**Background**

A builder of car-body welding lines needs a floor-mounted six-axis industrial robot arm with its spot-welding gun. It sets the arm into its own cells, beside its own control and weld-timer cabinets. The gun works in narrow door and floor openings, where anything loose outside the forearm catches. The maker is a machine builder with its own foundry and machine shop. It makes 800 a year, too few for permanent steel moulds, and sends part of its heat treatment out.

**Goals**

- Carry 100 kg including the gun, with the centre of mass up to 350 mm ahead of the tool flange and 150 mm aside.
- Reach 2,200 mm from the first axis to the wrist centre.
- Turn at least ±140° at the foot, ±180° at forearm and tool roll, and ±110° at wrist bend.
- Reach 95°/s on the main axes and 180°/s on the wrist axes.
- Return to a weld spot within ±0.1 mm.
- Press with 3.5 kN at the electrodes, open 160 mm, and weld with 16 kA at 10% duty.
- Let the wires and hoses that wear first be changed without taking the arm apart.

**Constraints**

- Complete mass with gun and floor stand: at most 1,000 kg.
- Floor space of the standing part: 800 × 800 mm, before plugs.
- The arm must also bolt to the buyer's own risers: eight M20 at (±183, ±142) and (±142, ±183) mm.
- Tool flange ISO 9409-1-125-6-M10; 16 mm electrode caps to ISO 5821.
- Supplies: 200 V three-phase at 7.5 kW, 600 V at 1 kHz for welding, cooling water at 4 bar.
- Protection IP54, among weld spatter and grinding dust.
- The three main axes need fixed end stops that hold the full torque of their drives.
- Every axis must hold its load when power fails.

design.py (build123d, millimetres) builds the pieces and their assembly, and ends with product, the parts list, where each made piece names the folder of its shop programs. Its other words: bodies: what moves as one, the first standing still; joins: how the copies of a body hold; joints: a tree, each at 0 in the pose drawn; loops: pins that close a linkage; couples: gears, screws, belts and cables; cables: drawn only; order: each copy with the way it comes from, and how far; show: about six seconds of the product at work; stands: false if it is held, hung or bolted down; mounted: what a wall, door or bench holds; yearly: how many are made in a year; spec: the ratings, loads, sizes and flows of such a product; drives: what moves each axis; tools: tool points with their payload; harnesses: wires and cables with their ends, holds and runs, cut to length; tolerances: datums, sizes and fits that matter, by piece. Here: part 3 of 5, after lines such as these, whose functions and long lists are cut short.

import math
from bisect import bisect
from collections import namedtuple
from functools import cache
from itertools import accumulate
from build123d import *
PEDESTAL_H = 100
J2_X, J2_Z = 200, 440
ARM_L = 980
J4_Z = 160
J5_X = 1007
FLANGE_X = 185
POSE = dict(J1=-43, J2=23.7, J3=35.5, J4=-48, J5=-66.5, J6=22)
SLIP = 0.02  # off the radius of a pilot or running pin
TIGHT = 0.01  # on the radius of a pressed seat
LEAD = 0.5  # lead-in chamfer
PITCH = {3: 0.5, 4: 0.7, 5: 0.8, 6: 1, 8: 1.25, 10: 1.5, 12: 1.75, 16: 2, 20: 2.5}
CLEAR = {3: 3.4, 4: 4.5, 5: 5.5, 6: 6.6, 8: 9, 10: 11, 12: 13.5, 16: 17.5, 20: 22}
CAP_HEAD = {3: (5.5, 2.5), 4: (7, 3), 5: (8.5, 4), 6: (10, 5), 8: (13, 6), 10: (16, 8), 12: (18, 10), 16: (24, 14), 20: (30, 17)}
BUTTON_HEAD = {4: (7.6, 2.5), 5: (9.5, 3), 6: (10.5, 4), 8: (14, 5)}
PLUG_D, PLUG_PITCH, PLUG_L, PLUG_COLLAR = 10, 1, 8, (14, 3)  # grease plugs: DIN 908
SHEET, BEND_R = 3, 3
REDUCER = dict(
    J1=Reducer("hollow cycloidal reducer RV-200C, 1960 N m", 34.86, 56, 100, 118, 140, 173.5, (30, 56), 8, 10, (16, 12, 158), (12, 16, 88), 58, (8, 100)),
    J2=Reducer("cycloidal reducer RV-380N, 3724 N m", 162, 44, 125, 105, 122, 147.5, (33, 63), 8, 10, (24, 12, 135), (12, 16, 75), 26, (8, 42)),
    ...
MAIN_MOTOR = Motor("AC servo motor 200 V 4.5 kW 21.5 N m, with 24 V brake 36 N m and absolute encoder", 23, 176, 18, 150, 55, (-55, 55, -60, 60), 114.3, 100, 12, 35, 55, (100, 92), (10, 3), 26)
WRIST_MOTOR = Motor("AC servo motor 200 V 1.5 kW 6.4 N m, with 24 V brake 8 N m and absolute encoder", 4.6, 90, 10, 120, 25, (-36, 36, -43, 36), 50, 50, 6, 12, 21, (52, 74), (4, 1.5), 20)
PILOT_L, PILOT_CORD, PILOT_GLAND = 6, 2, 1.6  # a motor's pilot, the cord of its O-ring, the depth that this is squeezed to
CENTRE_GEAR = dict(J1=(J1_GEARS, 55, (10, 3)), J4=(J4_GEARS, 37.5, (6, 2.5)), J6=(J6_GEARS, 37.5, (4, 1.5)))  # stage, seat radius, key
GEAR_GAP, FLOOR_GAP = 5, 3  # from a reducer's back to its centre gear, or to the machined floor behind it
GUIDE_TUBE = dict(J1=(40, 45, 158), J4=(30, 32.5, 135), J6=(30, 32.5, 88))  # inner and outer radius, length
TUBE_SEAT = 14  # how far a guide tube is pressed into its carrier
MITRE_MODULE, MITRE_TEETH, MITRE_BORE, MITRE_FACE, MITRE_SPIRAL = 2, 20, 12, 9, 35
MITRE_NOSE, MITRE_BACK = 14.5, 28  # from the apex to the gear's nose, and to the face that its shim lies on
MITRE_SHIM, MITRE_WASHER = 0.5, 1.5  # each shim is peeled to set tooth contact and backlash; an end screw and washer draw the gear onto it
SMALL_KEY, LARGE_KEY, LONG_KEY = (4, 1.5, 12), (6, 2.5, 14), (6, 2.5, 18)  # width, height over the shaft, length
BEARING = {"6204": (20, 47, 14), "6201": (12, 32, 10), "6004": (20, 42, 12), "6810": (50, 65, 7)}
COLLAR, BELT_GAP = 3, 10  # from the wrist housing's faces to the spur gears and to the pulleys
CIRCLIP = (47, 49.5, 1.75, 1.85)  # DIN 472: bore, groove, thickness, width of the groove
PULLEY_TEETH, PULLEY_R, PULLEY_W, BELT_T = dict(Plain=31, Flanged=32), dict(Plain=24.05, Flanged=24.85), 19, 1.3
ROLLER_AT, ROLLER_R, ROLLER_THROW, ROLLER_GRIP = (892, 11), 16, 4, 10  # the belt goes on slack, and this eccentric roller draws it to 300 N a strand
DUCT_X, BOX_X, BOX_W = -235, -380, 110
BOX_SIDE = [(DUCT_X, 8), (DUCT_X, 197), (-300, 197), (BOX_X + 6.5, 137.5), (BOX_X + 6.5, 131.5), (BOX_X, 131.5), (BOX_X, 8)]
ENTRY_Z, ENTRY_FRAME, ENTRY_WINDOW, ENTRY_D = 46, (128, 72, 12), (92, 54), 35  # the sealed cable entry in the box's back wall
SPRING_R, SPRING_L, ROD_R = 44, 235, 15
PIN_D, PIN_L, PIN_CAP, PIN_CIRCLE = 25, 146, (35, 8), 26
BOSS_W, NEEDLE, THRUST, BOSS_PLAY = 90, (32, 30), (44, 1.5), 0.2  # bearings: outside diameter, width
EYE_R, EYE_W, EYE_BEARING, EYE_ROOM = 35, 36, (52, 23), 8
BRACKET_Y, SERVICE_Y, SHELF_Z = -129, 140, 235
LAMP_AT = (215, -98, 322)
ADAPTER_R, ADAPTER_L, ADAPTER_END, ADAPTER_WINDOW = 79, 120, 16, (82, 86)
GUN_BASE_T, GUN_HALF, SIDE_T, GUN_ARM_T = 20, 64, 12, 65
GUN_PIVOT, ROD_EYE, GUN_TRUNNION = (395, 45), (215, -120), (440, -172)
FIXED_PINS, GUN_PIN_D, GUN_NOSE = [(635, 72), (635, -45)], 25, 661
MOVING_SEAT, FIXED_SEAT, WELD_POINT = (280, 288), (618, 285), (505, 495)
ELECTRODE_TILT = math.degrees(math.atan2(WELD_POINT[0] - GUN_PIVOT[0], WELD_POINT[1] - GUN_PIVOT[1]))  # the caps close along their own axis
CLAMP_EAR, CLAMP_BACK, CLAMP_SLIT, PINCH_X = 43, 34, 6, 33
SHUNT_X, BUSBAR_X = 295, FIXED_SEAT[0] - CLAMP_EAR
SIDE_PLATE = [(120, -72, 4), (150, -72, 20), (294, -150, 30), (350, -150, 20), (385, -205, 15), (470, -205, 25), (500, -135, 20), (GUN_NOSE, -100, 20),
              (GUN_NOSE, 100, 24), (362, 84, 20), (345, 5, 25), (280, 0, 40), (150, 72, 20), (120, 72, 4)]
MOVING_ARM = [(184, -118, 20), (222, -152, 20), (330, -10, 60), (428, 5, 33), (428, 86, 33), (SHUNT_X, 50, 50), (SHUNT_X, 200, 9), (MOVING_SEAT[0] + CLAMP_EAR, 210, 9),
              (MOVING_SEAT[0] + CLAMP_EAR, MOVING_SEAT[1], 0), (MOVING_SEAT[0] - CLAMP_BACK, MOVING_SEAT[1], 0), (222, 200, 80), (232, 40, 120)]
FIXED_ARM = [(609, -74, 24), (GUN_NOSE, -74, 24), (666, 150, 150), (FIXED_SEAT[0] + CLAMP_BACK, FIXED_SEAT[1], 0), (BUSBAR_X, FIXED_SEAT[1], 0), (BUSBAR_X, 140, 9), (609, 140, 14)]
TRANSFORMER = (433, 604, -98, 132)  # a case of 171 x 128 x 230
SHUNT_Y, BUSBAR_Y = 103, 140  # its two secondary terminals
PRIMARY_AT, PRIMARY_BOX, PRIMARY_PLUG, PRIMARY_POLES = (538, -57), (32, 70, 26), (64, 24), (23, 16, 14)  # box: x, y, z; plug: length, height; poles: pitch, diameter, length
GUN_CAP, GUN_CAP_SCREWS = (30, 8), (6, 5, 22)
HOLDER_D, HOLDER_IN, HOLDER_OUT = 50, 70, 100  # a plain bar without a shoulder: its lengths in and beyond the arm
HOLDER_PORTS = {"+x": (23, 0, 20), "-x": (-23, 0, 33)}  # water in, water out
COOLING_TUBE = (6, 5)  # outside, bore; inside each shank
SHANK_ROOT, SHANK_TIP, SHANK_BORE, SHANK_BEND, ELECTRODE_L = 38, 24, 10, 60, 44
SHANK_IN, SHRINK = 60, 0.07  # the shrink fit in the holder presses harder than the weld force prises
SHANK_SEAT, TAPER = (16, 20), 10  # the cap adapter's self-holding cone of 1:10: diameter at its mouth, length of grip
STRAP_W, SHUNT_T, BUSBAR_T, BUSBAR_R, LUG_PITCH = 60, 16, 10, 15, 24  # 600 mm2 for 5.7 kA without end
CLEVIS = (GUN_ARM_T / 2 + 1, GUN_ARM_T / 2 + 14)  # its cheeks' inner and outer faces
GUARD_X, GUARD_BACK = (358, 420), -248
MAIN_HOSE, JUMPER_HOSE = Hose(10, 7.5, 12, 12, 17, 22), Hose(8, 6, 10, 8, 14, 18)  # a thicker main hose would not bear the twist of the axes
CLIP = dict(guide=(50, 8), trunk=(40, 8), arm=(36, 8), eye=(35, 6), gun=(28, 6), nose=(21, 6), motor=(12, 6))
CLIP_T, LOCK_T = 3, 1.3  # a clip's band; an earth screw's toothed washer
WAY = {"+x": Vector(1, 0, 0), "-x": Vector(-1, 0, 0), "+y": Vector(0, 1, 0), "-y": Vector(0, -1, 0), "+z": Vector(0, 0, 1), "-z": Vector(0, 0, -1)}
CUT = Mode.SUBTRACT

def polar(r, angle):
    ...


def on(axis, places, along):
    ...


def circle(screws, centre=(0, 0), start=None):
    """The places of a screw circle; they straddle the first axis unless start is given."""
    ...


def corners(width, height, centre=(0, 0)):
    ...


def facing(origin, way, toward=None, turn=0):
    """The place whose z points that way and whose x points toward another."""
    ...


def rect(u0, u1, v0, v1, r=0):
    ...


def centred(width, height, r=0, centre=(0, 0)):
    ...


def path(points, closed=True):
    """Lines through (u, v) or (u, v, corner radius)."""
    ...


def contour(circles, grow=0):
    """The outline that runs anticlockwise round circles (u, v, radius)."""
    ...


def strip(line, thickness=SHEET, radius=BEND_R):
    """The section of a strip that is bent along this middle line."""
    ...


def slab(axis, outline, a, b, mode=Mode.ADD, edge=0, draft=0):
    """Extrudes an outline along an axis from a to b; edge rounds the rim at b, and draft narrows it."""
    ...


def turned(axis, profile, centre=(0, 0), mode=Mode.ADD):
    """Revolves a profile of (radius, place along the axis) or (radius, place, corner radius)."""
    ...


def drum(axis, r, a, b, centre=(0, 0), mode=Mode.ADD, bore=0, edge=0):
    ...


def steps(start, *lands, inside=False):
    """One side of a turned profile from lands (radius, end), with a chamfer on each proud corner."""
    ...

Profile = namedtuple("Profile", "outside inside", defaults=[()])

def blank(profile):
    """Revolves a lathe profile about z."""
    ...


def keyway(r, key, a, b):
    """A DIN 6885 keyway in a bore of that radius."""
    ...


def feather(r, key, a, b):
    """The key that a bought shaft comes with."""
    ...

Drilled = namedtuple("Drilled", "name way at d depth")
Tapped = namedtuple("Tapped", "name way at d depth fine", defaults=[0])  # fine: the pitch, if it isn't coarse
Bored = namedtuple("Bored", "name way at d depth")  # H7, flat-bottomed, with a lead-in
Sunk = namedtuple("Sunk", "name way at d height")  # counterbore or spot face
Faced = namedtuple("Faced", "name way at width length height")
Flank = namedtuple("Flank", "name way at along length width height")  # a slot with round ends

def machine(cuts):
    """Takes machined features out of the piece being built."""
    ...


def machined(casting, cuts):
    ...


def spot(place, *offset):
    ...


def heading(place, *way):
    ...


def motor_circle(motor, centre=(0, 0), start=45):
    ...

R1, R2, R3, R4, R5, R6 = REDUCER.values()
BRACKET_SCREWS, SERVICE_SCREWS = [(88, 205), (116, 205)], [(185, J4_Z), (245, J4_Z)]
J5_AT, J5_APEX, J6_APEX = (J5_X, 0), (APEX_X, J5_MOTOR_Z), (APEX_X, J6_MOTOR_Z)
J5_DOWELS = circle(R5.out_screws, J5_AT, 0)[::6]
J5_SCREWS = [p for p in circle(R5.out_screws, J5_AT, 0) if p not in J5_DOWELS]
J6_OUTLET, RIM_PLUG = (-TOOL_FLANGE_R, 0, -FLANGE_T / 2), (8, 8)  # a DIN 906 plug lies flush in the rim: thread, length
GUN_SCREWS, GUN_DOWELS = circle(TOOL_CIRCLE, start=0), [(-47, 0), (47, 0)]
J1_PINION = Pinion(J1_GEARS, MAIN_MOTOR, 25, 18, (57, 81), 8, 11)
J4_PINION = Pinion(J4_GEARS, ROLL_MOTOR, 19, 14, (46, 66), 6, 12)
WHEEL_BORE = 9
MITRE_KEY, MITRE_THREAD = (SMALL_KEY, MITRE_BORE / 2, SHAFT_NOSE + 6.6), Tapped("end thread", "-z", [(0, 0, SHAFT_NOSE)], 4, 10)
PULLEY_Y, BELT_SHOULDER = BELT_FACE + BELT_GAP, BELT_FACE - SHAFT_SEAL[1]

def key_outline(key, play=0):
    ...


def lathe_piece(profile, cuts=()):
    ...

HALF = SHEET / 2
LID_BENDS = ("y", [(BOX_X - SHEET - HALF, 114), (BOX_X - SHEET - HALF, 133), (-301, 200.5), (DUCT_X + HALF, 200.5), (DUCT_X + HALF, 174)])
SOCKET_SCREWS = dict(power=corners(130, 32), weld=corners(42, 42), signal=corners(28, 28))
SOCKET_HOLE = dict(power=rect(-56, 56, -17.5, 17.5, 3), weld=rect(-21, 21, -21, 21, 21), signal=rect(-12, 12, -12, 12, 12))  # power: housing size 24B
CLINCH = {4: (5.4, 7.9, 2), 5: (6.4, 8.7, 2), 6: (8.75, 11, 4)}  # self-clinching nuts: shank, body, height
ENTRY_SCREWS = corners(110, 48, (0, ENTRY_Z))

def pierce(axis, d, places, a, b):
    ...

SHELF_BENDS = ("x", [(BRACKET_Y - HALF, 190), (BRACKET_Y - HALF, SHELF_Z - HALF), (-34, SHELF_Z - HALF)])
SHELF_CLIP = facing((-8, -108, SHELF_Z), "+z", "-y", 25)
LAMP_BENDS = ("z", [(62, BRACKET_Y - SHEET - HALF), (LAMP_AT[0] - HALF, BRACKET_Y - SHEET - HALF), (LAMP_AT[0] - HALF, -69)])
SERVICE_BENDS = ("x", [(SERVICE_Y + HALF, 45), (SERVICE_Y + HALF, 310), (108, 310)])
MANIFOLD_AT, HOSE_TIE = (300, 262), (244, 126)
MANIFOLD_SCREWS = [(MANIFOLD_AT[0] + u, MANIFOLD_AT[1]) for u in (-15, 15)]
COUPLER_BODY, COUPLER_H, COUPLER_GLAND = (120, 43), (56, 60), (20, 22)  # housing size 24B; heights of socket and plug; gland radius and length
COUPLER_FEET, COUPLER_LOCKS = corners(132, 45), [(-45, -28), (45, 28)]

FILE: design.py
def make_cable_shelf():
    with BuildPart() as piece:
        slab("x", strip(SHELF_BENDS[1]), -115, 130)
        slab("z", [(-20, -20), (-20, -76, 12), (140, -76), (140, -20)], 200, 240, CUT)
        slab("y", [(-125, 180), (72, 180), (44, 212, 10), (-125, 212)], -140, -120, CUT)
        pierce("y", CLEAR[8], BRACKET_SCREWS, -140, -120)
        pierce("z", CLEAR[8], [tuple(SHELF_CLIP.position)[:2]], SHELF_Z - SHEET, SHELF_Z)
    return piece.part


def make_lamp_bracket():
    with BuildPart() as piece:
        slab("z", strip(LAMP_BENDS[1]), 190, 370)
        slab("y", [(72, 192, 6), (130, 192, 6), (140, 284, 12), (230, 284), (230, 362), (112, 362, 25), (72, 305, 25)], -140, -60, Mode.INTERSECT)
        pierce("y", CLEAR[8], BRACKET_SCREWS, -140, -120)
        for x in (128, 172):
            slab("y", rect(x - 4, x + 4, 310, 340, 4), -140, -120, CUT)  # slots for cable ties
        pierce("x", 22.5, [LAMP_AT[1:]], 200, 220)
    return piece.part


def make_service_plate():
    with BuildPart() as piece:
        slab("x", strip(SERVICE_BENDS[1]), 40, 338)
        slab("y", [(68, 47, 20), (200, 47, 15), (345, 225), (345, 320), (130, 320), (130, 215, 20), (68, 148, 15)], 100, 150, Mode.INTERSECT)
        pierce("y", CLEAR[8], SERVICE_SCREWS, 130, 150)
        pierce("y", CLEAR[5], MANIFOLD_SCREWS, 130, 150)
        for side in (-1, 1):  # slots for the hoses' cable tie
            slab("y", centred(10, 5, 2, (HOSE_TIE[0], HOSE_TIE[1] + 8 * side)), 130, 150, CUT)
    return piece.part


# ================================================================ welding gun
GUN_BASE_X = ADAPTER_L + GUN_BASE_T / 2
SIDE_SCREWS, SIDE_DOWELS = ([(GUN_BASE_X, y) for y in row] for row in ((-45, -15, 15, 45), (-62, 62)))  # the dowels' holes are reamed through plate and base together
TRANSFORMER_SCREWS = corners(84, 70, ((TRANSFORMER[0] + TRANSFORMER[1]) / 2, 30))
ROD_GUARD_SCREWS = [(372, -150), (404, -150)]
GUN_TOP = GUN_HALF + SIDE_T
GUN_CLIPS = [facing((200, -32, GUN_TOP), "+z", "+x", -10), facing((372, -62, GUN_TOP), "+z", "+x", -5), facing((506, -4, GUN_TOP), "+z", "+x", 18)]
PRIMARY = Pos(PRIMARY_AT[0] - PRIMARY_BOX[0] / 2, PRIMARY_AT[1], GUN_TOP)  # where plug and socket meet
PRIMARY_SCREWS = [(-PRIMARY_PLUG[0] / 2, side * PRIMARY_POLES[0] / 2) for side in (-1, 1)]
PRIMARY_PINS = [(k * PRIMARY_POLES[0], PRIMARY_PLUG[1] / 2) for k in (-1, 0, 1)]
CAP_SCREWS = circle(GUN_CAP_SCREWS, GUN_PIVOT) + circle(GUN_CAP_SCREWS, GUN_TRUNNION)
LIFTING_EYE, EYE_THREAD, EYE_SHANK = (GUN_NOSE, -72), 8, 13  # DIN 580
GUN_BASE_OUTLINE = rect(-72, 72, -GUN_HALF, GUN_HALF, 2)
GUN_BASE_CUTS = [
    Drilled("screw holes", "+z", on("z", GUN_SCREWS, GUN_BASE_T), CLEAR[10], GUN_BASE_T + 0.5),
    Bored("dowel holes", "+z", on("z", GUN_DOWELS, GUN_BASE_T), 10, GUN_BASE_T + 0.5),
    *(cut for way, side in (("+y", GUN_HALF), ("-y", -GUN_HALF)) for cut in (
        Tapped("side plate threads", way, [(y, side, GUN_BASE_T / 2) for _, y in SIDE_SCREWS], 8, 21),
        Bored("side plate dowel holes", way, [(y, side, GUN_BASE_T / 2) for _, y in SIDE_DOWELS], 10, 20)))]
SIDE_PLATE_CUTS = [
    Drilled("screw holes", "+z", on("z", SIDE_SCREWS + TRANSFORMER_SCREWS, SIDE_T), CLEAR[8], SIDE_T + 0.5),
    Bored("dowel holes", "+z", on("z", SIDE_DOWELS, SIDE_T), 10, SIDE_T + 0.5),
    Bored("pivot pin hole", "+z", on("z", [GUN_PIVOT], SIDE_T), 16, SIDE_T + 0.5),
    Bored("fixed arm pin holes", "+z", on("z", FIXED_PINS, SIDE_T), GUN_PIN_D, SIDE_T + 0.5),
    Bored("trunnion bush seat", "+z", on("z", [GUN_TRUNNION], SIDE_T), 26, SIDE_T + 0.5),
    Tapped("threads", "+z", on("z", ROD_GUARD_SCREWS + [tuple(c.position)[:2] for c in GUN_CLIPS], SIDE_T), 6, SIDE_T + 2),
    Tapped("cap and plug threads", "+z", on("z", CAP_SCREWS + [tuple(spot(PRIMARY, *p))[:2] for p in PRIMARY_SCREWS], SIDE_T), 5, SIDE_T + 2),
    Faced("socket window", "+z", [(*PRIMARY_AT, -0.5)], PRIMARY_BOX[0] + 8, PRIMARY_BOX[1] + 8, SIDE_T + 0.5),
    Tapped("lifting eye thread", "+x", [(*LIFTING_EYE, SIDE_T / 2)], EYE_THREAD, EYE_SHANK + 3)]


def plate(outline, thickness, cuts):
    with BuildPart() as piece:
        slab("z", outline, 0, thickness)
        machine(cuts)
    return piece.part


def throat_side(seat):
    return math.copysign(1, WELD_POINT[0] - seat[0])


def pinch_screws(seat):
    return [(seat[0] + throat_side(seat) * PINCH_X, seat[1] - depth) for depth in (14, 46)]


def gun_arm_cuts(seat, pins):
    side, jaw, floor = throat_side(seat), (GUN_ARM_T - CLAMP_SLIT) / 2, HOLDER_D / 2 - 2
    return [Bored("bush seats", "+z", on("z", pins, GUN_ARM_T), 32, GUN_ARM_T + 0.5),
            Bored("holder seat", "+y", [(*seat, GUN_ARM_T / 2)], HOLDER_D, HOLDER_IN),
            Drilled("pinch screw holes", "+z", on("z", pinch_screws(seat), GUN_ARM_T), CLEAR[10], GUN_ARM_T / 2),
            Flank("clamp slit", "+x" if side > 0 else "-x", [(seat[0] + side * floor, seat[1] - HOLDER_IN / 2, GUN_ARM_T / 2)], "+y",
                  HOLDER_IN + 8, CLAMP_SLIT, CLAMP_EAR - floor),
            Tapped("pinch threads", "+z", on("z", pinch_screws(seat), jaw), 10, jaw + 3)]


SHUNT_SCREWS, BUSBAR_SCREWS, TERMINAL_SCREWS = [156, 156 + LUG_PITCH], [178, 200], [(448, 0), (448 + LUG_PITCH, 0), (514, 0), (534, 0)]
MOVING_ARM_CUTS = [*gun_arm_cuts(MOVING_SEAT, [GUN_PIVOT]), Bored("rod eye bush seat", "+z", on("z", [ROD_EYE], GUN_ARM_T), 20, GUN_ARM_T + 0.5),
                   Tapped("shunt threads", "+x", [(SHUNT_X, y, GUN_ARM_T / 2) for y in SHUNT_SCREWS], 8, 16)]
FIXED_ARM_CUTS = [*gun_arm_cuts(FIXED_SEAT, FIXED_PINS), Tapped("busbar threads", "-x", [(BUSBAR_X, y, GUN_ARM_T / 2) for y in BUSBAR_SCREWS], 8, 18)]


def make_gun_base():
    return plate(GUN_BASE_OUTLINE, GUN_BASE_T, GUN_BASE_CUTS)


def make_gun_side_plate():
    return plate(SIDE_PLATE, SIDE_T, SIDE_PLATE_CUTS)


def make_moving_gun_arm():
    return plate(MOVING_ARM, GUN_ARM_T, MOVING_ARM_CUTS)


def make_fixed_gun_arm():
    return plate(FIXED_ARM, GUN_ARM_T, FIXED_ARM_CUTS)


GUN_PIN = Profile(steps(0.5 - GUN_TOP, (8 - SLIP, -GUN_HALF), (GUN_PIN_D / 2 - SLIP, GUN_HALF), (8 - SLIP, GUN_TOP - 0.5)))
GUN_PIN_CUTS, FIXED_PIN_CUTS = ([Tapped("thread", way, [(0, 0, z)], d, 2 * d + 1) for way, z in (("+z", GUN_TOP - 0.5), ("-z", 0.5 - GUN_TOP))] for d in (10, 12))
BUSH_END = GUN_HALF - GUN_ARM_T / 2
INSULATING_BUSH = Profile(steps(1 - GUN_ARM_T / 2, (16 + 3 * TIGHT, 0), (20, BUSH_END - 0.1)), steps(1 - GUN_ARM_T / 2, (GUN_PIN_D / 2 + 0.03, BUSH_END - 0.1), inside=True))
# The fixed arm has no play: its pins are tight in sleeves and side plates, and their end screws clamp plates, sleeves and arm together
FIXED_PIN_R = GUN_PIN_D / 2 + 1.5 * TIGHT
FIXED_PIN = Profile(steps(0.5 - GUN_TOP, (FIXED_PIN_R, GUN_TOP - 0.5)))
INSULATING_SLEEVE = Profile(steps(1 - GUN_ARM_T / 2, (16 + 3 * TIGHT, 0), (25, BUSH_END)), steps(1 - GUN_ARM_T / 2, (GUN_PIN_D / 2, BUSH_END), inside=True))
HOLDER = Profile(steps(-HOLDER_IN, (HOLDER_D / 2 - SLIP, HOLDER_OUT)))
SHANK_START = HOLDER_OUT - SHANK_IN

HOLDER_CUTS = [
    Bored("shank seat", "+z", [(0, 0, HOLDER_OUT)], SHANK_ROOT, SHANK_IN),
    Sunk("return chamber", "+z", [(0, 0, SHANK_START - 10)], SHANK_BORE, 10),
    Drilled("cooling tube seat", "+z", [(0, 0, SHANK_START - 10)], COOLING_TUBE[0] - 0.1, 13),
    *(cut for way, at in HOLDER_PORTS.items() for cut in (
        Sunk("port seat", way, [at], 17, 3), Tapped("water port", way, [at], JUMPER_HOSE.thread, 10.5), Drilled("water way", way, [at], COOLING_TUBE[1], abs(at[0]))))]
BEARING_CAP = Profile(steps(0, GUN_CAP))
CAP_HOLES = Drilled("screw holes", "+z", on("z", circle(GUN_CAP_SCREWS), GUN_CAP[1]), CLEAR[5], GUN_CAP[1] + 0.5)
PIVOT_CAP_CUTS = [CAP_HOLES, Drilled("pin screw hole", "+z", [(0, 0, GUN_CAP[1])], CLEAR[10], GUN_CAP[1] + 0.5)]
TRUNNION_CAP_CUTS = [CAP_HOLES, Tapped("nipple thread", "+z", [(0, 0, GUN_CAP[1])], 6, GUN_CAP[1] + 2)]


def make_pivot_cap():
    return lathe_piece(BEARING_CAP, PIVOT_CAP_CUTS)


def make_trunnion_cap():
    return lathe_piece(BEARING_CAP, TRUNNION_CAP_CUTS)


def make_gun_pin():
    return lathe_piece(GUN_PIN, GUN_PIN_CUTS)


def make_insulating_bush():
    return lathe_piece(INSULATING_BUSH)


def make_fixed_arm_pin():
    return lathe_piece(FIXED_PIN, FIXED_PIN_CUTS)


def make_insulating_sleeve():
    return lathe_piece(INSULATING_SLEEVE)


def make_electrode_holder():
    return lathe_piece(HOLDER, HOLDER_CUTS)


ELECTRODES = Pos(*WELD_POINT) * Rot(0, 0, -ELECTRODE_TILT)  # x runs along both, from where the caps meet


def on_electrodes(x):
    return tuple(spot(ELECTRODES, x, 0, 0))[:2]


MOVING_SHANK = [(MOVING_SEAT[0], MOVING_SEAT[1] + SHANK_START), (MOVING_SEAT[0], 426, SHANK_BEND), (*on_electrodes(-100), SHANK_BEND), on_electrodes(-ELECTRODE_L)]
FIXED_SHANK = [(FIXED_SEAT[0], FIXED_SEAT[1] + SHANK_START), (*on_electrodes((FIXED_SEAT[0] - WELD_POINT[0]) / math.cos(math.radians(ELECTRODE_TILT))), SHANK_BEND),
               on_electrodes(ELECTRODE_L)]
SHANK_FOOT, SEAT_DEPTH = SHANK_IN + 2, SHANK_SEAT[1] + 4


def seat_cone(depth):
    return SHANK_SEAT[0] / 2 - depth / TAPER / 2, -depth


def shank_end(line):
    """The mouth of the cap adapter's seat; z points out of it."""
    return Plane((*line[-1], 0), x_dir=(0, 0, 1), z_dir=Vector(line[-1]) - Vector(line[-2][:2]))


def shank_taper(line):
    """Each straight and bend of the middle line beyond the foot, with the shank's radius at its start and end."""
    edges = path([(line[0][0], line[0][1] + SHANK_FOOT), *line[1:]], closed=False).order_edges()
    run, root = [0, *accumulate(edge.length for edge in edges)], (SHANK_ROOT + SHRINK) / 2
    radii = [root + (SHANK_TIP / 2 - root) * s / run[-1] for s in run]
    return list(zip(edges, radii, radii[1:]))


def shank(line):
    floor, _ = seat_cone(SEAT_DEPTH)
    with BuildPart() as seat:
        turned("z", [(0, 0), seat_cone(0), seat_cone(SEAT_DEPTH), (0, -SEAT_DEPTH - 0.6 * floor)])
        turned("z", [(0, 0), (SHANK_SEAT[0] / 2 + LEAD, 0), (0, -SHANK_SEAT[0] / 2 - LEAD)])
    with BuildPart() as piece:
        drum("y", (SHANK_ROOT + SHRINK) / 2, line[0][1], line[0][1] + SHANK_FOOT, (line[0][0], 0))
        for edge, a, b in shank_taper(line):
            loft([Face(Wire.make_circle(a + (b - a) * k / 6, Plane(edge @ (k / 6), x_dir=(0, 0, 1), z_dir=edge % (k / 6)))) for k in range(7)])
        with BuildSketch(Plane((*line[0], 0), z_dir=(0, 1, 0))):
            Circle(SHANK_BORE / 2)
        sweep(path=path(line, closed=False), mode=CUT)
        add(shank_end(line) * seat.part, mode=CUT)
    return piece.part


def make_moving_shank():
    return shank(MOVING_SHANK)


def make_fixed_shank():
    return shank(FIXED_SHANK)


BUSBAR_BENDS = ("z", [(504, BUSBAR_Y + BUSBAR_T / 2), (BUSBAR_X - BUSBAR_T / 2, BUSBAR_Y + BUSBAR_T / 2), (BUSBAR_X - BUSBAR_T / 2, 212)])
TERMINALS = on("y", TERMINAL_SCREWS[:2], SHUNT_Y) + on("y", TERMINAL_SCREWS[2:], BUSBAR_Y)
ROD_GUARD_BENDS = ("x", [(-138, GUN_TOP + HALF), (GUARD_BACK, GUN_TOP + HALF), (GUARD_BACK, -GUN_TOP - HALF), (-138, -GUN_TOP - HALF)])


BUSBAR_CUTS = [Drilled("terminal holes", "+y", on("y", TERMINAL_SCREWS[2:], BUSBAR_Y + BUSBAR_T), CLEAR[8], BUSBAR_T + 1),
               Drilled("arm holes", "+x", [(BUSBAR_X, y, 0) for y in BUSBAR_SCREWS], CLEAR[8], BUSBAR_T + 1)]


def busbar_angle():
    with BuildPart() as piece:
        slab("z", strip(BUSBAR_BENDS[1], BUSBAR_T, BUSBAR_R), -STRAP_W / 2, STRAP_W / 2)
    return piece.part


def make_busbar():
    return machined(busbar_angle(), BUSBAR_CUTS)


def make_rod_guard():
    with BuildPart() as piece:
        slab("x", strip(ROD_GUARD_BENDS[1]), *GUARD_X)
        pierce("z", CLEAR[6], ROD_GUARD_SCREWS, -90, 90)
        drum("z", GUN_CAP[0] + 2, -90, 90, GUN_TRUNNION, CUT)
    return piece.part


# ================================================================ bought parts
def ring(inner, outer, a, b):
    with BuildPart() as piece:
        drum("z", outer, a, b, bore=inner)
    return piece.part


def hexagon(across):
    return [polar(across / math.sqrt(3), 60 * k) for k in range(6)]


@cache
def make_screw(label):
    standard, size = label.split()
    d, length = map(int, size[1:].split("x"))
    with BuildPart() as piece:
        if standard == "ISO4026":
            turned("z", [(0, -length), *steps(-length, (d / 2, 0)), (0, 0)])
            slab("z", hexagon(d / 2), -0.4 * d, 0, CUT)
        elif standard == "ISO7380":
            head, key = BUTTON_HEAD[d]
            turned("z", [(0, -length), (d / 2, -length), (d / 2, 0), (head / 2, 0), (head / 2, 0.1 * d), (0.32 * head, 0.55 * d, 0.3 * d), (0, 0.55 * d)])
            slab("z", hexagon(key), 0.2 * d, d, CUT)
        else:
            head, key = CAP_HEAD[d]
            turned("z", [(0, -length), (d / 2, -length), (d / 2, 0), (head / 2, 0), (head / 2, 0.9 * d), (head / 2 - 0.1 * d, d), (0, d)])
            slab("z", hexagon(key), 0.45 * d, d, CUT)
    return piece.part


def make_grease_plug():
    with BuildPart() as piece:
        blank(Profile(steps(-PLUG_L, (PLUG_D / 2, 0), (PLUG_COLLAR[0] / 2, PLUG_COLLAR[1]))))
        slab("z", hexagon(5), -2, PLUG_COLLAR[1], CUT)
    return piece.part


def make_rim_plug():
    with BuildPart() as piece:
        blank(Profile(steps(-RIM_PLUG[1], (RIM_PLUG[0] / 2, 0))))
        slab("z", hexagon(4), -4, 0, CUT)
    return piece.part


def make_grease_nipple():
    with BuildPart() as piece:
        turned("z", [(0, -5.5), (3, -5.5), (3, 3), (2.2, 6), (3.25, 8, 1), (2, 10.5), (0, 10.5)])
        slab("z", hexagon(7), 0, 3)
    return piece.part


def make_dowel(d, length, puller=0):
    return lathe_piece(Profile(steps(0, (d / 2, length))), [Tapped("puller thread", "+z", [(0, 0, length)], puller, 10)] if puller else ())


def make_diamond_pin(d, length):
    """Relieved along x over its last 10 mm, so that it only clocks the piece."""
    with BuildPart() as piece:
        blank(Profile(steps(0, (d / 2 + 1.5 * TIGHT, length - 10), (d / 2, length))))
        for side in (-1, 1):
            slab("z", [(side * 0.08 * d, -d / 2), (side * 0.4 * d, 0), (side * 0.08 * d, d / 2), (side * d, d / 2), (side * d, -d / 2)], length - 10, length, CUT)
    return piece.part


def make_key(key):
    with BuildPart() as piece:
        slab("x", key_outline(key), key[1] - key[0], key[1])
    return piece.part


def make_bearing_ring(name, outer):
    bore, outside, width = BEARING[name]
    split = bore / 2 + 0.16 * (outside - bore)
    return ring(split + 0.05, outside / 2, 0, width) if outer else ring(bore / 2, split, 0, width)


def make_circlip():
    with BuildPart() as piece:
        drum("z", CIRCLIP[1] / 2, 0, CIRCLIP[2])
        drum("z", CIRCLIP[1] / 2 - 3.5, 0, CIRCLIP[2], (0.9, 0), CUT)
        for eye in (polar(21, 18), polar(21, -18)):
            drum("z", 2.5, 0, CIRCLIP[2], eye)
            drum("z", 1.25, 0, CIRCLIP[2], eye, CUT)
        slab("z", rect(10, 30, -4.5, 4.5), 0, CIRCLIP[2], CUT)
    return piece.part


def make_o_ring(radius, cord):
    with BuildPart() as piece:
        Torus(radius, cord / 2)
    return piece.part


def make_oil_seal(inner, outer, width):
    with BuildPart() as piece:
        turned("z", [(inner + 1, 0), (outer, 0), (outer, width), (outer - 1.5, width), (outer - 1.5, 2), (inner + 2, 2), (inner + 2, width - 1), (inner + 0.6, width - 1), (inner - 0.2, width - 2.5)])
    return piece.part


def races(r):
    """Where a reducer's main bearings begin and end."""
    return r.nose + 1.2 * r.race + 1, r.length - 4, 2 * r.race


def make_reducer_case(r):
    front, back, width = races(r)
    groove, (f0, f1) = r.flange_z[1] + 6, r.flange_z
    with BuildPart() as piece:
        turned("z", [(r.carrier + r.race, r.nose), *steps(r.nose, (r.barrel - SLIP, f0), (r.flange, f1), (r.barrel - SLIP, groove), (r.barrel - 2.5, groove + 4), (r.barrel - SLIP, back)),
                     (r.carrier + r.race, back), (r.carrier + r.race, back - width), (r.carrier - r.race + 0.5, back - width), (r.carrier - r.race + 0.5, front + width), (r.carrier + r.race, front + width)])
        if r is R5:  # driven from the carrier's side; grease passes through its back cover
            drum("z", r.carrier + r.race + 1.5, back, r.length + 1.3)
            drum("z", r.carrier + r.race, back, r.length + 0.3, mode=CUT)
            pierce("z", 24, circle((6, 0, 45)), r.length, r.length + 2)
        with Locations((0, 0, (f0 + f1) / 2)), Locations(*circle(r.case_screws)):
            Cylinder((r.case_screws[1] if r is R2 else CLEAR[r.case_screws[1]]) / 2, f1 - f0, mode=CUT)
    return piece.part


def make_main_bearing(r):
    return ring(r.carrier - r.race + 0.03, r.carrier + r.race, 0, races(r)[2])


CARRIER_GRIP = 60


def carrier_holes(r):
    return [(x - J5_X, z) for x, z in J5_SCREWS] if r is R5 else circle(r.out_screws)


def make_reducer_carrier(joint):
    r = REDUCER[joint]
    front, back, _ = races(r)
    mouth = [(GUIDE_TUBE[joint][1], TUBE_SEAT), (GUIDE_TUBE[joint][1], 3), (GUIDE_TUBE[joint][1] + 3.2, 3), (GUIDE_TUBE[joint][1] + 3.2, 0)] if joint in GUIDE_TUBE else [(r.bore + 0.05, 0)]
    collar, d = r.length / 2, r.out_screws[1]
    with BuildPart() as piece:
        turned("z", [*steps(0, (r.carrier - SLIP, front), (r.carrier - r.race, back), (r.carrier - SLIP, r.length)), (r.bore + 0.05, r.length), (r.bore + 0.05, collar + 4.1),
                     (r.bore + 3, collar + 4.1), (r.bore + 3, collar - 0.1), (r.bore + 0.05, collar - 0.1), (r.bore + 0.05, TUBE_SEAT), *mouth])
        with Locations(*carrier_holes(r)):
            if r is R2:
                Cylinder(CLEAR[d] / 2, 2 * r.length, mode=CUT)
                with Locations((0, 0, r.length)):
                    Cylinder(13, 2 * (r.length - CARRIER_GRIP), mode=CUT)
            else:
                Cylinder(d / 2, 4.2 * d, mode=CUT)
        if r.grease:
            pierce("z", r.grease[0], circle((r.out_screws[0], *r.grease), start=0), 0, r.length)
        if r is R5:
            pierce("z", 8, [(x - J5_X, z) for x, z in J5_DOWELS], 0, 11)
    return piece.part


def make_reducer_input(joint):
    r = REDUCER[joint]
    collar = r.length / 2
    lands = [(r.bore, collar), (r.bore + 2.5, collar + 4)]
    with BuildPart() as piece:
        if joint in CENTRE_GEAR:
            stage, seat, key = CENTRE_GEAR[joint]
            start, end = r.length + GEAR_GAP, r.length + GEAR_GAP + stage.width
            blank(Profile(steps(16, *lands, (r.bore, start), (seat + 4 * TIGHT, end)), steps(16, (GUIDE_TUBE[joint][1] + 1, end), inside=True)))
            feather(seat, key, start, end - 1)
        elif joint == "J5":
            blank(Profile(steps(2, *lands, (r.bore, r.length - 1))))
            drum("z", WHEEL_BORE, 0, 22, mode=CUT)
            keyway(WHEEL_BORE, LARGE_KEY, 0, 22)
        else:
            blank(Profile(steps(40, *lands, (r.bore, r.length + 8))))
            drum("z", MAIN_MOTOR.shaft / 2, r.length - 40, r.length + 8, mode=CUT)
            keyway(MAIN_MOTOR.shaft / 2, MAIN_MOTOR.key, r.length - 40, r.length + 8)
    return piece.part


def octagon(across, chamfer):
    a, b = across / 2, across / 2 - chamfer
    return [(a, -b, 3), (a, b, 3), (b, a, 3), (-b, a, 3), (-a, b, 3), (-a, -b, 3), (-b, -a, 3), (b, -a, 3)]


def motor_socket(m, k):
    """The mouth of the power (0) or encoder (1) socket; z points the way the plug comes out."""
    if m is WRIST_MOTOR:
        return facing((30 * k - 15, -30, -m.body - m.cap), "-z")
    return facing((1.8 * m.socket_d * (k - 0.5), m.cap_size[2] - 4, -m.body - m.cap / 2), "-y")


def motor_stack(m):
    """Where the magnets and the brake lie along a motor."""
    front = -m.plate - 6
    return (front - m.rotor[1], front), (6 - m.body, front - m.rotor[1] - 6)


def make_motor_stator(m):
    magnets, brake = motor_stack(m)
    with BuildPart() as piece:
        slab("z", octagon(m.flange, 0.075 * m.flange), -m.plate, 0)
        slab("z", octagon(m.flange - 4, 0.27 * m.flange), -m.body, -m.plate)
        for z in (magnets[0], magnets[1] - 8):  # seams of the end shields
            extrude(Plane.XY.offset(z) * Face(Wire.make_circle(m.flange), [path(octagon(m.flange - 7, 0.26 * m.flange))]), 2, mode=CUT)
        slab("z", rect(*m.cap_size, 8), -m.body, -m.body - m.cap, edge=3)
        blank(Profile(steps(-1, (m.pilot / 2 - SLIP, PILOT_L))))
        pierce("z", m.thread if m is WRIST_MOTOR else CLEAR[m.thread], motor_circle(m), -m.plate, 0)
        for k in (0, 1):
            add(motor_socket(m, k) * Pos(0, 0, -8) * Solid.make_cylinder(m.socket_d / 2, 8))
        drum("z", m.shaft / 2 + 3.05, -m.body - 1, PILOT_L, mode=CUT)
        drum("z", m.rotor[0] / 2 + 0.7, magnets[0] - 0.2, magnets[1] + 0.2, mode=CUT)
        drum("z", m.rotor[0] / 2 + 8, *brake, mode=CUT)
        drum("z", 0.24 * m.flange, -m.body - 0.7 * m.cap, -m.body, mode=CUT)
    return piece.part


MOTOR_END_THREAD = {p.motor: p.thread for p in (J1_PINION, J4_PINION)} | {WRIST_MOTOR: MITRE_THREAD.d}


def make_motor_rotor(m):
    magnets, _ = motor_stack(m)
    with BuildPart() as piece:
        blank(Profile(steps(-m.body - 0.6 * m.cap, (4, 1 - m.body), (m.shaft / 2 + 3, magnets[0]), (m.rotor[0] / 2, magnets[1]), (m.shaft / 2 + 3, 8), (m.shaft / 2 - SLIP / 2, m.shaft_l))))
        feather(m.shaft / 2, m.key, 0.3 * m.shaft_l + 2, 0.88 * m.shaft_l)
        if d := MOTOR_END_THREAD.get(m):
            drum("z", d / 2, m.shaft_l - 2.5 * d, m.shaft_l, mode=CUT)
    return piece.part


def make_motor_brake(m):
    return ring(m.shaft / 2 + 3.3, m.rotor[0] / 2 + 8, *motor_stack(m)[1])


def make_motor_encoder(m):
    return ring(4.3, 0.24 * m.flange, -m.body - 0.7 * m.cap, -m.body)


def make_mitre_gear(hand):
    pitch = MITRE_MODULE * MITRE_TEETH / 2
    tooth = [(-1.95, -2.9), (1.95, -2.9), (1.9, -1.4), (1.45, 0), (0.55, 1.9), (-0.55, 1.9), (-1.45, 0), (-1.9, -1.4)]
    shares = [0.995 - k / 3 * MITRE_FACE / (pitch * math.sqrt(2)) for k in range(4)]  # of the cone distance, from heel to toe
    wind = hand * math.degrees(math.tan(math.radians(MITRE_SPIRAL))) * math.sqrt(2)
    with BuildPart() as piece:
        turned("z", [(MITRE_BORE / 2, MITRE_NOSE), (12, MITRE_NOSE), (18.2, 21.8), (15, 25), (15, 26), (11.7, 26), (11.7, MITRE_BACK - MITRE_SHIM), (MITRE_BORE / 2, MITRE_BACK - MITRE_SHIM)])
        one = Solid.make_loft([Rot(0, 0, wind * math.log(f)) * (Plane((f * pitch, 0, f * pitch), x_dir=(0, -1, 0), z_dir=(1, 0, 1)) * path([(f * u, f * v) for u, v in tooth])) for f in shares])
        add([Rot(0, 0, 360 * k / MITRE_TEETH) * one for k in range(MITRE_TEETH)])
        keyway(MITRE_BORE / 2, SMALL_KEY, 0, MITRE_BACK)
    return piece.part


def make_mitre_shim():
    with BuildPart() as piece:
        drum("z", 11.5, -MITRE_SHIM, 0, bore=MITRE_BORE / 2 + 0.1)
        keyway(MITRE_BORE / 2, (SMALL_KEY[0] + 0.2, SMALL_KEY[1]), -MITRE_SHIM, 0)
    return piece.part


def make_pulley(kind):
    r, flanged = PULLEY_R[kind], kind == "Flanged"
    lands = [(r + 3, 1.2), (r, PULLEY_W - 1.2), (r + 3, PULLEY_W)] if flanged else [(r, PULLEY_W)]
    with BuildPart() as piece:
        blank(Profile(steps(0, *lands), steps(0, (MITRE_BORE / 2, PULLEY_W), inside=True)))
        with Locations((0, 0, PULLEY_W / 2)), PolarLocations(r, PULLEY_TEETH[kind]):
            Box(2.4, 2.9, PULLEY_W - 2.4 * flanged, mode=CUT)
        keyway(MITRE_BORE / 2, SMALL_KEY, 0, PULLEY_W)
        for axis in "x" if flanged else "xy":
            drum(axis, 2, 0, r, (0, PULLEY_W / 2), CUT)
    return piece.part


def make_roller_hub():
    with BuildPart() as piece:
        blank(Profile(steps(0, (13, BELT_GAP - 0.1), (11, BELT_GAP + PULLEY_W + 0.1), (13, BELT_GAP + PULLEY_W + 1.2))))
        drum("z", CLEAR[6] / 2, 0, ROLLER_GRIP, (ROLLER_THROW, 0), CUT)
        drum("z", 5.5, ROLLER_GRIP, 40, (ROLLER_THROW, 0), CUT)
    return piece.part


def make_belt():
    wheels, y = [(*J6_APEX, PULLEY_R["Plain"]), (*ROLLER_AT, ROLLER_R), (*J5_AT, PULLEY_R["Flanged"])], PULLEY_Y + 1.5
    with BuildPart() as piece:
        slab("y", contour(wheels, BELT_T), y, y + PULLEY_W - 3)
        slab("y", contour(wheels, 0.02), y, y + PULLEY_W - 3, CUT)
    return piece.part


SPRING_LENGTH = (344, 520)  # between the pins, shut and open


def make_gas_spring_cylinder():
    with BuildPart() as piece:
        turned("x", [(0, 0), (SPRING_R, 0), (SPRING_R, SPRING_L - 8, 5), (26, SPRING_L - 8), (26, SPRING_L), (0, SPRING_L)])
        drum("y", SPRING_R + 1, -BOSS_W / 2, BOSS_W / 2)
        drum("y", PIN_D / 2 + 1.5, -BOSS_W / 2, BOSS_W / 2, mode=CUT)
        for side in (-1, 1):
            drum("y", NEEDLE[0] / 2 - TIGHT, side * BOSS_W / 2, side * (BOSS_W / 2 - NEEDLE[1] - 1), mode=CUT)
        drum("x", 36, 28, 28 + SPRING_LENGTH[1] - SPRING_LENGTH[0] + 16, mode=CUT)
        drum("x", ROD_R + 0.05, 100, SPRING_L, mode=CUT)
    return piece.part


def make_gas_spring_rod():
    end = 28 - SPRING_LENGTH[0]
    with BuildPart() as piece:
        turned("x", [(0, end), (35.95, end), (35.95, end + 16), (ROD_R, end + 16), (ROD_R, -70), (17.5, -70), (17.5, 0), (0, 0)])
        drum("y", EYE_R, -EYE_W / 2, EYE_W / 2)
        drum("y", EYE_BEARING[0] / 2 - 2.5, -EYE_W / 2, EYE_W / 2, mode=CUT)
        drum("y", EYE_BEARING[0] / 2 - TIGHT, -EYE_W / 2, EYE_BEARING[1] / 2, mode=CUT)
    return piece.part


ACTUATOR_REACH = math.dist(ROD_EYE, GUN_TRUNNION)
ACTUATOR_STROKE, OVERTRAVEL = 100, 10  # past closed tips, for the arms' spring and the caps' wear
ACTUATOR_SOCKETS = [facing((x, -78, -12), "+z") for x in (172, 200)]


def make_actuator_case():
    with BuildPart() as piece:
        slab("x", octagon(84, 10), -52, 45)
        slab("x", octagon(108, 14), 45, 190, edge=2)
        for x in (70, 100, 122, 150):  # seams of the stator
            extrude(Plane.YZ.offset(x) * Face(Wire.make_circle(90), [path(octagon(104, 13))]), 3, mode=CUT)
        drum("x", 40, 190, 228, edge=4)
        for centre in corners(78, 78):  # heads of the tie screws
            drum("x", 5, 190, 196, centre, edge=0.6)
        for x, z in ((22, 0), (34, -18)):  # grease plugs of the screw and its bearing
            drum("y", 5, -40, -46, (x, z), edge=1)
        slab("z", rect(155, 216, -95, -20, 6), -44, -12)
        blank(Profile(steps(1 - GUN_TOP, (10 - SLIP, 0.2 - GUN_HALF), (17, GUN_HALF - 0.2), (10 - SLIP, GUN_TOP - 1))))
        drum("x", 15.05, -52, 0, mode=CUT)
        drum("x", 25, -30 - OVERTRAVEL, 10 + ACTUATOR_STROKE - OVERTRAVEL, mode=CUT)
    return piece.part


def make_actuator_encoder():
    with BuildPart() as piece:
        slab("x", rect(-32, 32, -32, 32, 6), 228, 278, edge=3)
        drum("x", 13, 278, 298, (-8, 4), edge=2)  # cap over the hand-winding shaft
        pierce("x", 7, corners(48, 48), 275, 278)  # pockets of its screws
    return piece.part


def make_actuator_rod():
    with BuildPart() as piece:
        turned("x", [(0, 40), (15, 40), (15, ACTUATOR_REACH - 30), (24.95, ACTUATOR_REACH - 30), (24.95, ACTUATOR_REACH + 10), (0, ACTUATOR_REACH + 10)])
        slab("z", [(-19, -19, 19), (76, -19, 4), (76, 19, 4), (-19, 19, 19)], -CLEVIS[1], CLEVIS[1])
        slab("z", rect(-30, 62, -30, 30), -CLEVIS[0], CLEVIS[0], CUT)
        drum("z", 8, 0, CLEVIS[1], mode=CUT)
        drum("z", 6, -CLEVIS[1], 0, mode=CUT)
    return piece.part


def make_shoulder_screw():
    with BuildPart() as piece:
        blank(Profile(steps(-CLEVIS[1], (6, -CLEVIS[0]), (8 - SLIP, CLEVIS[1]), (12, CLEVIS[1] + 11))))
        slab("z", hexagon(8), CLEVIS[1] + 5, CLEVIS[1] + 11, CUT)
    return piece.part


THERMOSTAT_SOCKET = facing((PRIMARY_BOX[0] + 4, -18, 16), "+x")
WATER_INLETS = [facing((TRANSFORMER[1], y, -48), "+x") for y in (0, 28)]
WATER_OUTLETS = [facing((TRANSFORMER[0], 82, 48), "-x"), *(facing((x, TRANSFORMER[3], z), "+y") for x, z in ((456, -48), (532, 48), (532, -48)))]
WATER_PORTS = [(p, MAIN_HOSE.thread) for p in WATER_INLETS] + [(p, JUMPER_HOSE.thread) for p in WATER_OUTLETS]


def make_transformer():
    x0, x1, y0, y1 = TRANSFORMER
    with BuildPart() as piece:
        slab("z", rect(x0, x1, y0, y1, 8), -GUN_HALF, GUN_HALF)
        slab("y", rect(x0, 488, -STRAP_W / 2 - 4, STRAP_W / 2 + 4), SHUNT_Y, y1, CUT)  # the shunt's terminal lies in a well
        slab("y", rect(504, 550, -STRAP_W / 2, STRAP_W / 2), y1, BUSBAR_Y)
        for p in TERMINALS:
            drum("y", 4, p.Y - 18, p.Y, (p.X, p.Z), CUT)
        for side in (-1, 1):
            pierce("z", 8, TRANSFORMER_SCREWS, side * (GUN_HALF - 22), side * GUN_HALF)
        add([p * Pos(0, 0, -d - 3) * Solid.make_cylinder(d / 2, d + 3) for p, d in WATER_PORTS], mode=CUT)
    return piece.part


def make_primary_socket():
    depth, width, height = PRIMARY_BOX
    with BuildPart() as piece:
        slab("z", rect(0, depth, -width / 2, width / 2, 3), -SIDE_T, height, edge=2)
        pierce("x", PRIMARY_POLES[1] + 0.2, PRIMARY_PINS, 0, PRIMARY_POLES[2] + 1)
        add(THERMOSTAT_SOCKET * Pos(0, 0, -5) * Solid.make_cylinder(5, 5))
    return piece.part


def make_primary_plug():
    length, height = PRIMARY_PLUG
    with BuildPart() as piece:
        slab("z", rect(-length, 0, -PRIMARY_BOX[1] / 2, PRIMARY_BOX[1] / 2, 3), 0, height, edge=2)
        for centre in PRIMARY_PINS:
            drum("x", PRIMARY_POLES[1] / 2, 0, PRIMARY_POLES[2], centre, edge=1)
        pierce("z", CLEAR[5], PRIMARY_SCREWS, 0, height)
    return piece.part


def make_eye_bolt():
    with BuildPart() as piece:
        turned("z", [(0, -EYE_SHANK), (EYE_THREAD / 2, -EYE_SHANK), (EYE_THREAD / 2, 0), (10, 0), (10, 3), (6, 7), (0, 7)])
        with Locations(Plane.XZ.location * Pos(0, 18)):
            Torus(14, 4)
    return piece.part


def make_shunt_lug():
    with BuildPart() as piece:
        slab("z", rect(-LUG_PITCH / 2, 1.5 * LUG_PITCH, -STRAP_W / 2, STRAP_W / 2, 2), 0, SHUNT_T)
        pierce("z", CLEAR[8], [(0, 0), (LUG_PITCH, 0)], 0, SHUNT_T)
    return piece.part


def make_cooling_tube(line):
    """It leads the water to the back of the cap; the water returns round it."""
    start, end = (line[0][0], line[0][1] - 16), shank_end(line).offset(30).origin
    with BuildPart() as piece:
        with BuildSketch(Plane((*start, 0), z_dir=(0, 1, 0))):
            Circle(COOLING_TUBE[0] / 2)
            Circle(COOLING_TUBE[1] / 2, mode=CUT)
        sweep(path=path([start, *line[1:-1], (end.X, end.Y)], closed=False))
    return piece.part


def cap_taper(z):
    """A point of the ISO 5821 cone: 1:10, and 12 across at the cap's mouth."""
    return 6 - (z - ELECTRODE_L + 20) / TAPER / 2, z


def make_electrode_adapter():
    with BuildPart() as piece:
        cone = [(r + 2 * TIGHT, z) for r, z in (seat_cone(SHANK_SEAT[1]), seat_cone(-2))]  # its shoulder stands off the shank, so the cone tightens at each weld
        turned("z", [(4, -SHANK_SEAT[1]), *cone, (11, 2), (11, 5), (8, 20), cap_taper(20), cap_taper(32), (4, 32)])
    return piece.part


def make_electrode_cap():  # ISO 5821, 16 x 20 on a 1:10 taper
    with BuildPart() as piece:
        turned("z", [cap_taper(24), (8, 24), (8, ELECTRODE_L, 5), (0, ELECTRODE_L), (0, 33.5), cap_taper(33.5)])
    return piece.part


def make_hose_fitting(size):
    with BuildPart() as piece:
        slab("z", hexagon(size.across), 0, 6)
        drum("z", size.across / 2 - 0.5, 6, size.height)
        drum("z", size.thread / 2, -size.reach, 0)
        drum("z", size.bore / 2, -size.reach, size.height, mode=CUT)
    return piece.part


def make_water_coupling():
    with BuildPart() as piece:
        slab("z", hexagon(17), 0, 15)
        blank(Profile(steps(15, (4.8, 20), (6, 24), (5, 33))))
        turned("z", [(0, 0), (6, 0), (6, 12), (3.6, 12), (3.6, 33), (0, 33)], mode=CUT)
    return piece.part


MANIFOLD_PORTS = [facing((MANIFOLD_AT[0] + x, SERVICE_Y - 14, MANIFOLD_AT[1] + z), way) for x, way in ((-28, "-x"), (28, "+x")) for z in (14, -14)]


def make_flow_monitor():
    x, z = MANIFOLD_AT
    with BuildPart() as piece:
        slab("y", rect(x - 28, x + 28, z - 30, z + 30, 3), SERVICE_Y, SERVICE_Y - 28, edge=2)
        pierce("y", 5, MANIFOLD_SCREWS, SERVICE_Y - 11, SERVICE_Y)
        pierce("x", MAIN_HOSE.thread, [(SERVICE_Y - 14, z + v) for v in (14, -14)], x - 28, x + 28)
    return piece.part


def make_lamp():
    with BuildPart() as piece:
        turned("z", [(0, -24), (11, -24), (11, 0), (25, 0), (25, 8), (23, 8), (22, 40, 16), (0, 40)])
    return piece.part


def make_nut(d, across, height):
    with BuildPart() as piece:
        slab("z", hexagon(across), 0, height)
        drum("z", d / 2, 0, height, mode=CUT)
    return piece.part


def make_clinch_nut(d):
    shank, body, height = CLINCH[d]
    with BuildPart() as piece:
        turned("z", [(d / 2, -0.9), (shank / 2, -0.9), (shank / 2, 0), (body / 2, 0), (body / 2, height), (d / 2, height)])
    return piece.part


SOCKET_BACK = 10


def make_socket(name):
    hole, screws = SOCKET_HOLE[name], SOCKET_SCREWS[name]
    u, v, r = hole[2]
    with BuildPart() as piece:
        slab("z", rect(-screws[3][0] - 5, screws[3][0] + 5, -v - 4, v + 4, 3) if name == "power" else rect(*(s * (screws[3][0] + 5) for s in (-1, 1, -1, 1)), 3), 0, 3)
        slab("z", rect(0.3 - u, u - 0.3, 0.3 - v, v - 0.3, r - 0.3), -SOCKET_BACK, 22)
        slab("z", rect(3 - u, u - 3, 3 - v, v - 3, max(r - 3, 1)), 8, 22, CUT)
        pierce("z", CLEAR[4], screws, 0, 3)
    return piece.part


def make_entry_frame():
    with BuildPart() as piece:
        slab("x", centred(*ENTRY_FRAME[:2], 10, (0, ENTRY_Z)), DUCT_X, DUCT_X + ENTRY_FRAME[2])
        pierce("x", ENTRY_D, [(0, ENTRY_Z)], DUCT_X, DUCT_X + ENTRY_FRAME[2])
        pierce("x", 5, ENTRY_SCREWS, DUCT_X, DUCT_X + 10.5)
    return piece.part


def make_lid_front_seal():
    """At its free height, like the gasket: the lid squeezes both by a third."""
    back, sill = BOX_SIDE[4]
    with BuildPart() as piece:
        slab("y", [(BOX_X - SHEET, sill - 2), (back, sill - 2), (back, sill + 9.5), (BOX_X - SHEET, sill + 2)], -BOX_W, BOX_W)
        slab("y", strip(LID_BENDS[1]), -BOX_W, BOX_W, CUT)
    return piece.part


def make_lid_gasket():
    edges = [*BOX_SIDE[3:1:-1], (DUCT_X + 1, BOX_SIDE[1][1])]
    with BuildPart() as piece:
        slab("y", [(x, z - 1) for x, z in edges] + [(x, z + 3) for x, z in edges[::-1]], -BOX_W, BOX_W)
        slab("z", rect(BOX_X + 6, DUCT_X - 9, 9 - BOX_W, BOX_W - 9), 100, 210, CUT)
        slab("y", strip(LID_BENDS[1]), -BOX_W, BOX_W, CUT)
    return piece.part


def coupler_gland(k):
    """Where the cables leave the socket (0) or the plug (1)."""
    return facing((-COUPLER_BODY[0] / 2 - COUPLER_GLAND[1], 0, COUPLER_H[0] * (k + 0.5)), "-x")


def make_coupler(k):
    seam, ear = COUPLER_H[0], 12 * (2 * k - 1)
    with BuildPart() as piece:
        slab("z", centred(*COUPLER_BODY, 5), k * seam, seam + k * COUPLER_H[1], edge=4 * k)
        add(coupler_gland(k) * Pos(0, 0, -COUPLER_GLAND[1] - 5) * Solid.make_cylinder(COUPLER_GLAND[0], COUPLER_GLAND[1] + 5))
        for u, v in COUPLER_LOCKS:
            slab("z", centred(14, 18, 4, (u, v - math.copysign(2, v))), seam, seam + ear)
        slab("z", centred(COUPLER_BODY[0] - 8 + 0.4 * k, COUPLER_BODY[1] - 8 + 0.4 * k, 3), seam, seam + 12 + k, CUT if k else Mode.ADD)
        pierce("z", CLEAR[6] if k else 6, COUPLER_LOCKS, seam, seam + ear)
        if not k:
            slab("z", centred(144, 57, 5), 0, 7)
            pierce("z", 5, COUPLER_FEET, 0, 7)
    return piece.part


def clip_eye(size):
    d, thread = CLIP[size]
    return d / 2 + CLIP_T + 1.5 * thread, d / 2 + CLIP_T


def make_clip(size):
    d, thread = CLIP[size]
    with BuildPart() as piece:
        drum("x", d / 2 + CLIP_T, -9, 9, clip_eye(size))
        slab("z", [(-9, -9, 8), (9, -9, 8), (9, clip_eye(size)[0]), (-9, clip_eye(size)[0])], 0, CLIP_T)
        drum("x", d / 2, -9, 9, clip_eye(size), CUT)
        drum("z", CLEAR[thread] / 2, 0, CLIP_T, mode=CUT)
    return piece.part

# ================================================================ where each piece goes
BASE = Pos(0, 0, PEDESTAL_H)
TURRET = BASE * Rot(0, 0, POSE["J1"])
ARM = TURRET * Pos(J2_X, 0, J2_Z) * Rot(0, POSE["J2"], 0)
ELBOW = ARM * Pos(0, 0, ARM_L) * Rot(0, POSE["J3"], 0)
FOREARM = ELBOW * Pos(0, 0, J4_Z) * Rot(POSE["J4"], 0, 0)
WRIST = FOREARM * Pos(J5_X, 0, 0) * Rot(0, POSE["J5"], 0)
TOOL = WRIST * Pos(FLANGE_X, 0, 0) * Rot(POSE["J6"], 0, 0)
FRAME = {"base": BASE, "turret": TURRET, "lower arm": ARM, "elbow": ELBOW, "forearm": FOREARM, "wrist": WRIST, "tool": TOOL, "gun arm": TOOL}

CREAM, BLACK, GREY = "#e6e3d0 paint", "#161618 paint", "#6f706c paint"
IRON, CAST_AL, PLATE_AL, GEAR_STEEL, ALLOY, C45, DC01 = ("ductile iron", "aluminium A356", "aluminium 7075-T6", "case-hardening steel 16MnCr5",
                                                         "alloy steel 42CrMo4", "steel C45", "steel DC01")
pieces, places, bodies, shapes = {}, {}, {name: [] for name in FRAME}, {}


def place(name, body, *where, frame=None):
    """Sets copies of a piece on a body, and gives their names."""
    first = len(places.setdefault(name, []))
    places[name] += [(FRAME[body] if frame is None else frame) * p for p in where or [Location()]]
    names = [f"{name}-{k + 1}" for k in range(first, len(places[name]))]
    bodies.setdefault(body, []).extend(names)
    return names


def made(name, material, finish, **more):
    folder = name.lower().replace(" ", "_")
    pieces[name], shapes[name] = {"folder": folder, "material": material, "finish": finish, **more}, (globals()["make_" + folder],)
    return name


def bought(name, label, shape, finish=None, material=None, grams=None, **more):
    given = {"finish": finish, "material": material, "grams": grams}
    pieces[name], shapes[name] = {"bought": label, **{k: v for k, v in given.items() if v}, **more}, shape
    return name


def copies(name):
    shape = shapes[name][0](*shapes[name][1:])
    return [where * shape for where in places[name]]


def thread(d, start, end, male=False, pitch=None):
    return {"male": male, "d": d, "pitch": pitch or PITCH[d], "from": start, "to": end}


def put(names, frame=None, way=None, travel=0):
    """A step of the order of assembly."""
    return {"put": names, "from": heading(frame, *WAY[way]), "travel": travel} if way else {"put": names}


def group(name, inner, frame, way, travel):
    return [{"group": name, "steps": inner}, put(["@" + name], frame, way, travel)]


def led_in(step, frame, moves):
    """The same step one copy at a time, each with its further moves out of a tight place."""
    return [{"put": [name], "path": [step["from"] * step["travel"], *(heading(frame, *m) for m in more)]} for name, more in zip(step["put"], moves)]


def screws(label, body, way, at, frame=None, finish="blackened steel", locked=False):
    """Sets screws, heads toward way, and gives the step that fits them."""
    kind = {"ISO4762": "Cap screw", "ISO7380": "Button screw", "ISO4026": "Set screw"}[label.split()[0]]
    d, length = map(int, label.split(" M")[1].split("x"))
    lock = " with thread lock" if locked or length <= 2.5 * d else ""  # a short screw doesn't keep its preload by stretch
    name = bought(f"{kind} M{d}x{length}{lock}", label, (make_screw, label), finish)
    return put(place(name, body, *(facing(p, way) for p in at), frame=frame), FRAME[body] if frame is None else frame, way, length + 2)


def grease_plugs(body, cuts, clocking=Location()):
    """The steps that close every grease port among these features."""
    name = bought("Grease plug", "collar screw plug DIN 908 M10 x 1 with captive NBR seal", (make_grease_plug,), "zinc steel", C45,
                  threads=[thread(PLUG_D, (0, 0, 0), (0, 0, -PLUG_L), True, PLUG_PITCH)])
    return [put(place(name, body, *(clocking * facing(p, cut.way) for p in cut.at)), FRAME[body] * clocking, cut.way, 22) for cut in cuts if cut.name.endswith("grease ports")]


def grease_nipple(body, way, at):
    name = bought("Grease nipple", "grease nipple DIN 71412 A M6", (make_grease_nipple,), "zinc steel", C45, threads=[thread(6, (0, 0, 0), (0, 0, -5.5), True)])
    return put(place(name, body, facing(at, way)), FRAME[body], way, 10)


def dowels(d, length, body, way, at):
    name = bought(f"Dowel {d}x{length}", f"ISO2338 {d}x{length}", (make_dowel, d, length))
    return place(name, body, *(facing(p, way) for p in at))


def diamond_pin(d, length, body, way, at):
    name = bought(f"Diamond pin {d}x{length}", f"hardened diamond locating pin {d} x {length}", (make_diamond_pin, d, length), "steel", "bearing steel 100Cr6")
    return place(name, body, facing(at, way))


def locating_pair(d, length, body, way, at):
    return dowels(d, length, body, way, at[:1]) + diamond_pin(d, length, body, way, at[1])


joins, joints, couples = [], [], []


def join(how, names, host):
    joins.extend([name, host[0], how] for name in names)
    return names


def hinge(name, fixed, moving, where, **more):
    joints.append({"name": name, "type": "hinge", "on": fixed, "moves": moving, "at": where.position, "axis": heading(where, 0, 0, 1), **more})


def spindle(name, fixed, where, drive, ratio, between, **more):
    """A shaft of a drive train: its hinge, and how it follows the stage after it."""
    hinge(name, fixed, name, where)
    couples.append({"follows": name, "drive": drive, **({"ratio": ratio} if ratio else {}), "between": between, **more})


def bearing(size, outer_body, inner_body, where):
    number = size.removesuffix("-2RS")
    extra = ("steel", "bearing steel 100Cr6") if size in ("6810", "6204-2RS") else ()
    label = "deep groove ball bearing {}-2RS, {} x {} x {}".format(number, *BEARING[number]) if extra else f"BEARING {size}"
    return [place(bought(f"Bearing {size} {side} ring", label, (make_bearing_ring, number, side == "outer"), *extra), body, where, frame=Location())[0]
            for side, body in (("outer", outer_body), ("inner", inner_body))]


def oil_seal(inner, outer, width, body, where):
    size = f"{2 * inner:g}x{2 * outer:g}x{width:g}"
    name = bought(f"Oil seal {size}", f"radial shaft seal {size} NBR", (make_oil_seal, inner, outer, width), "black rubber", "rubber NBR")
    return place(name, body, where, frame=Location())


def keys(s, body, where):
    """The steps that lay a shaft's keys in their seats."""
    out = []
    for key, r, middle in s.keys:
        size = f"{key[0]}x{key[0]}x{key[2]}"
        name = bought(f"Key {size}", f"parallel key DIN 6885 A {size}", (make_key, key), "steel", C45)
        out.append(put(place(name, body, Pos(r, 0, middle), frame=where), where, "+x", 5))
    return out
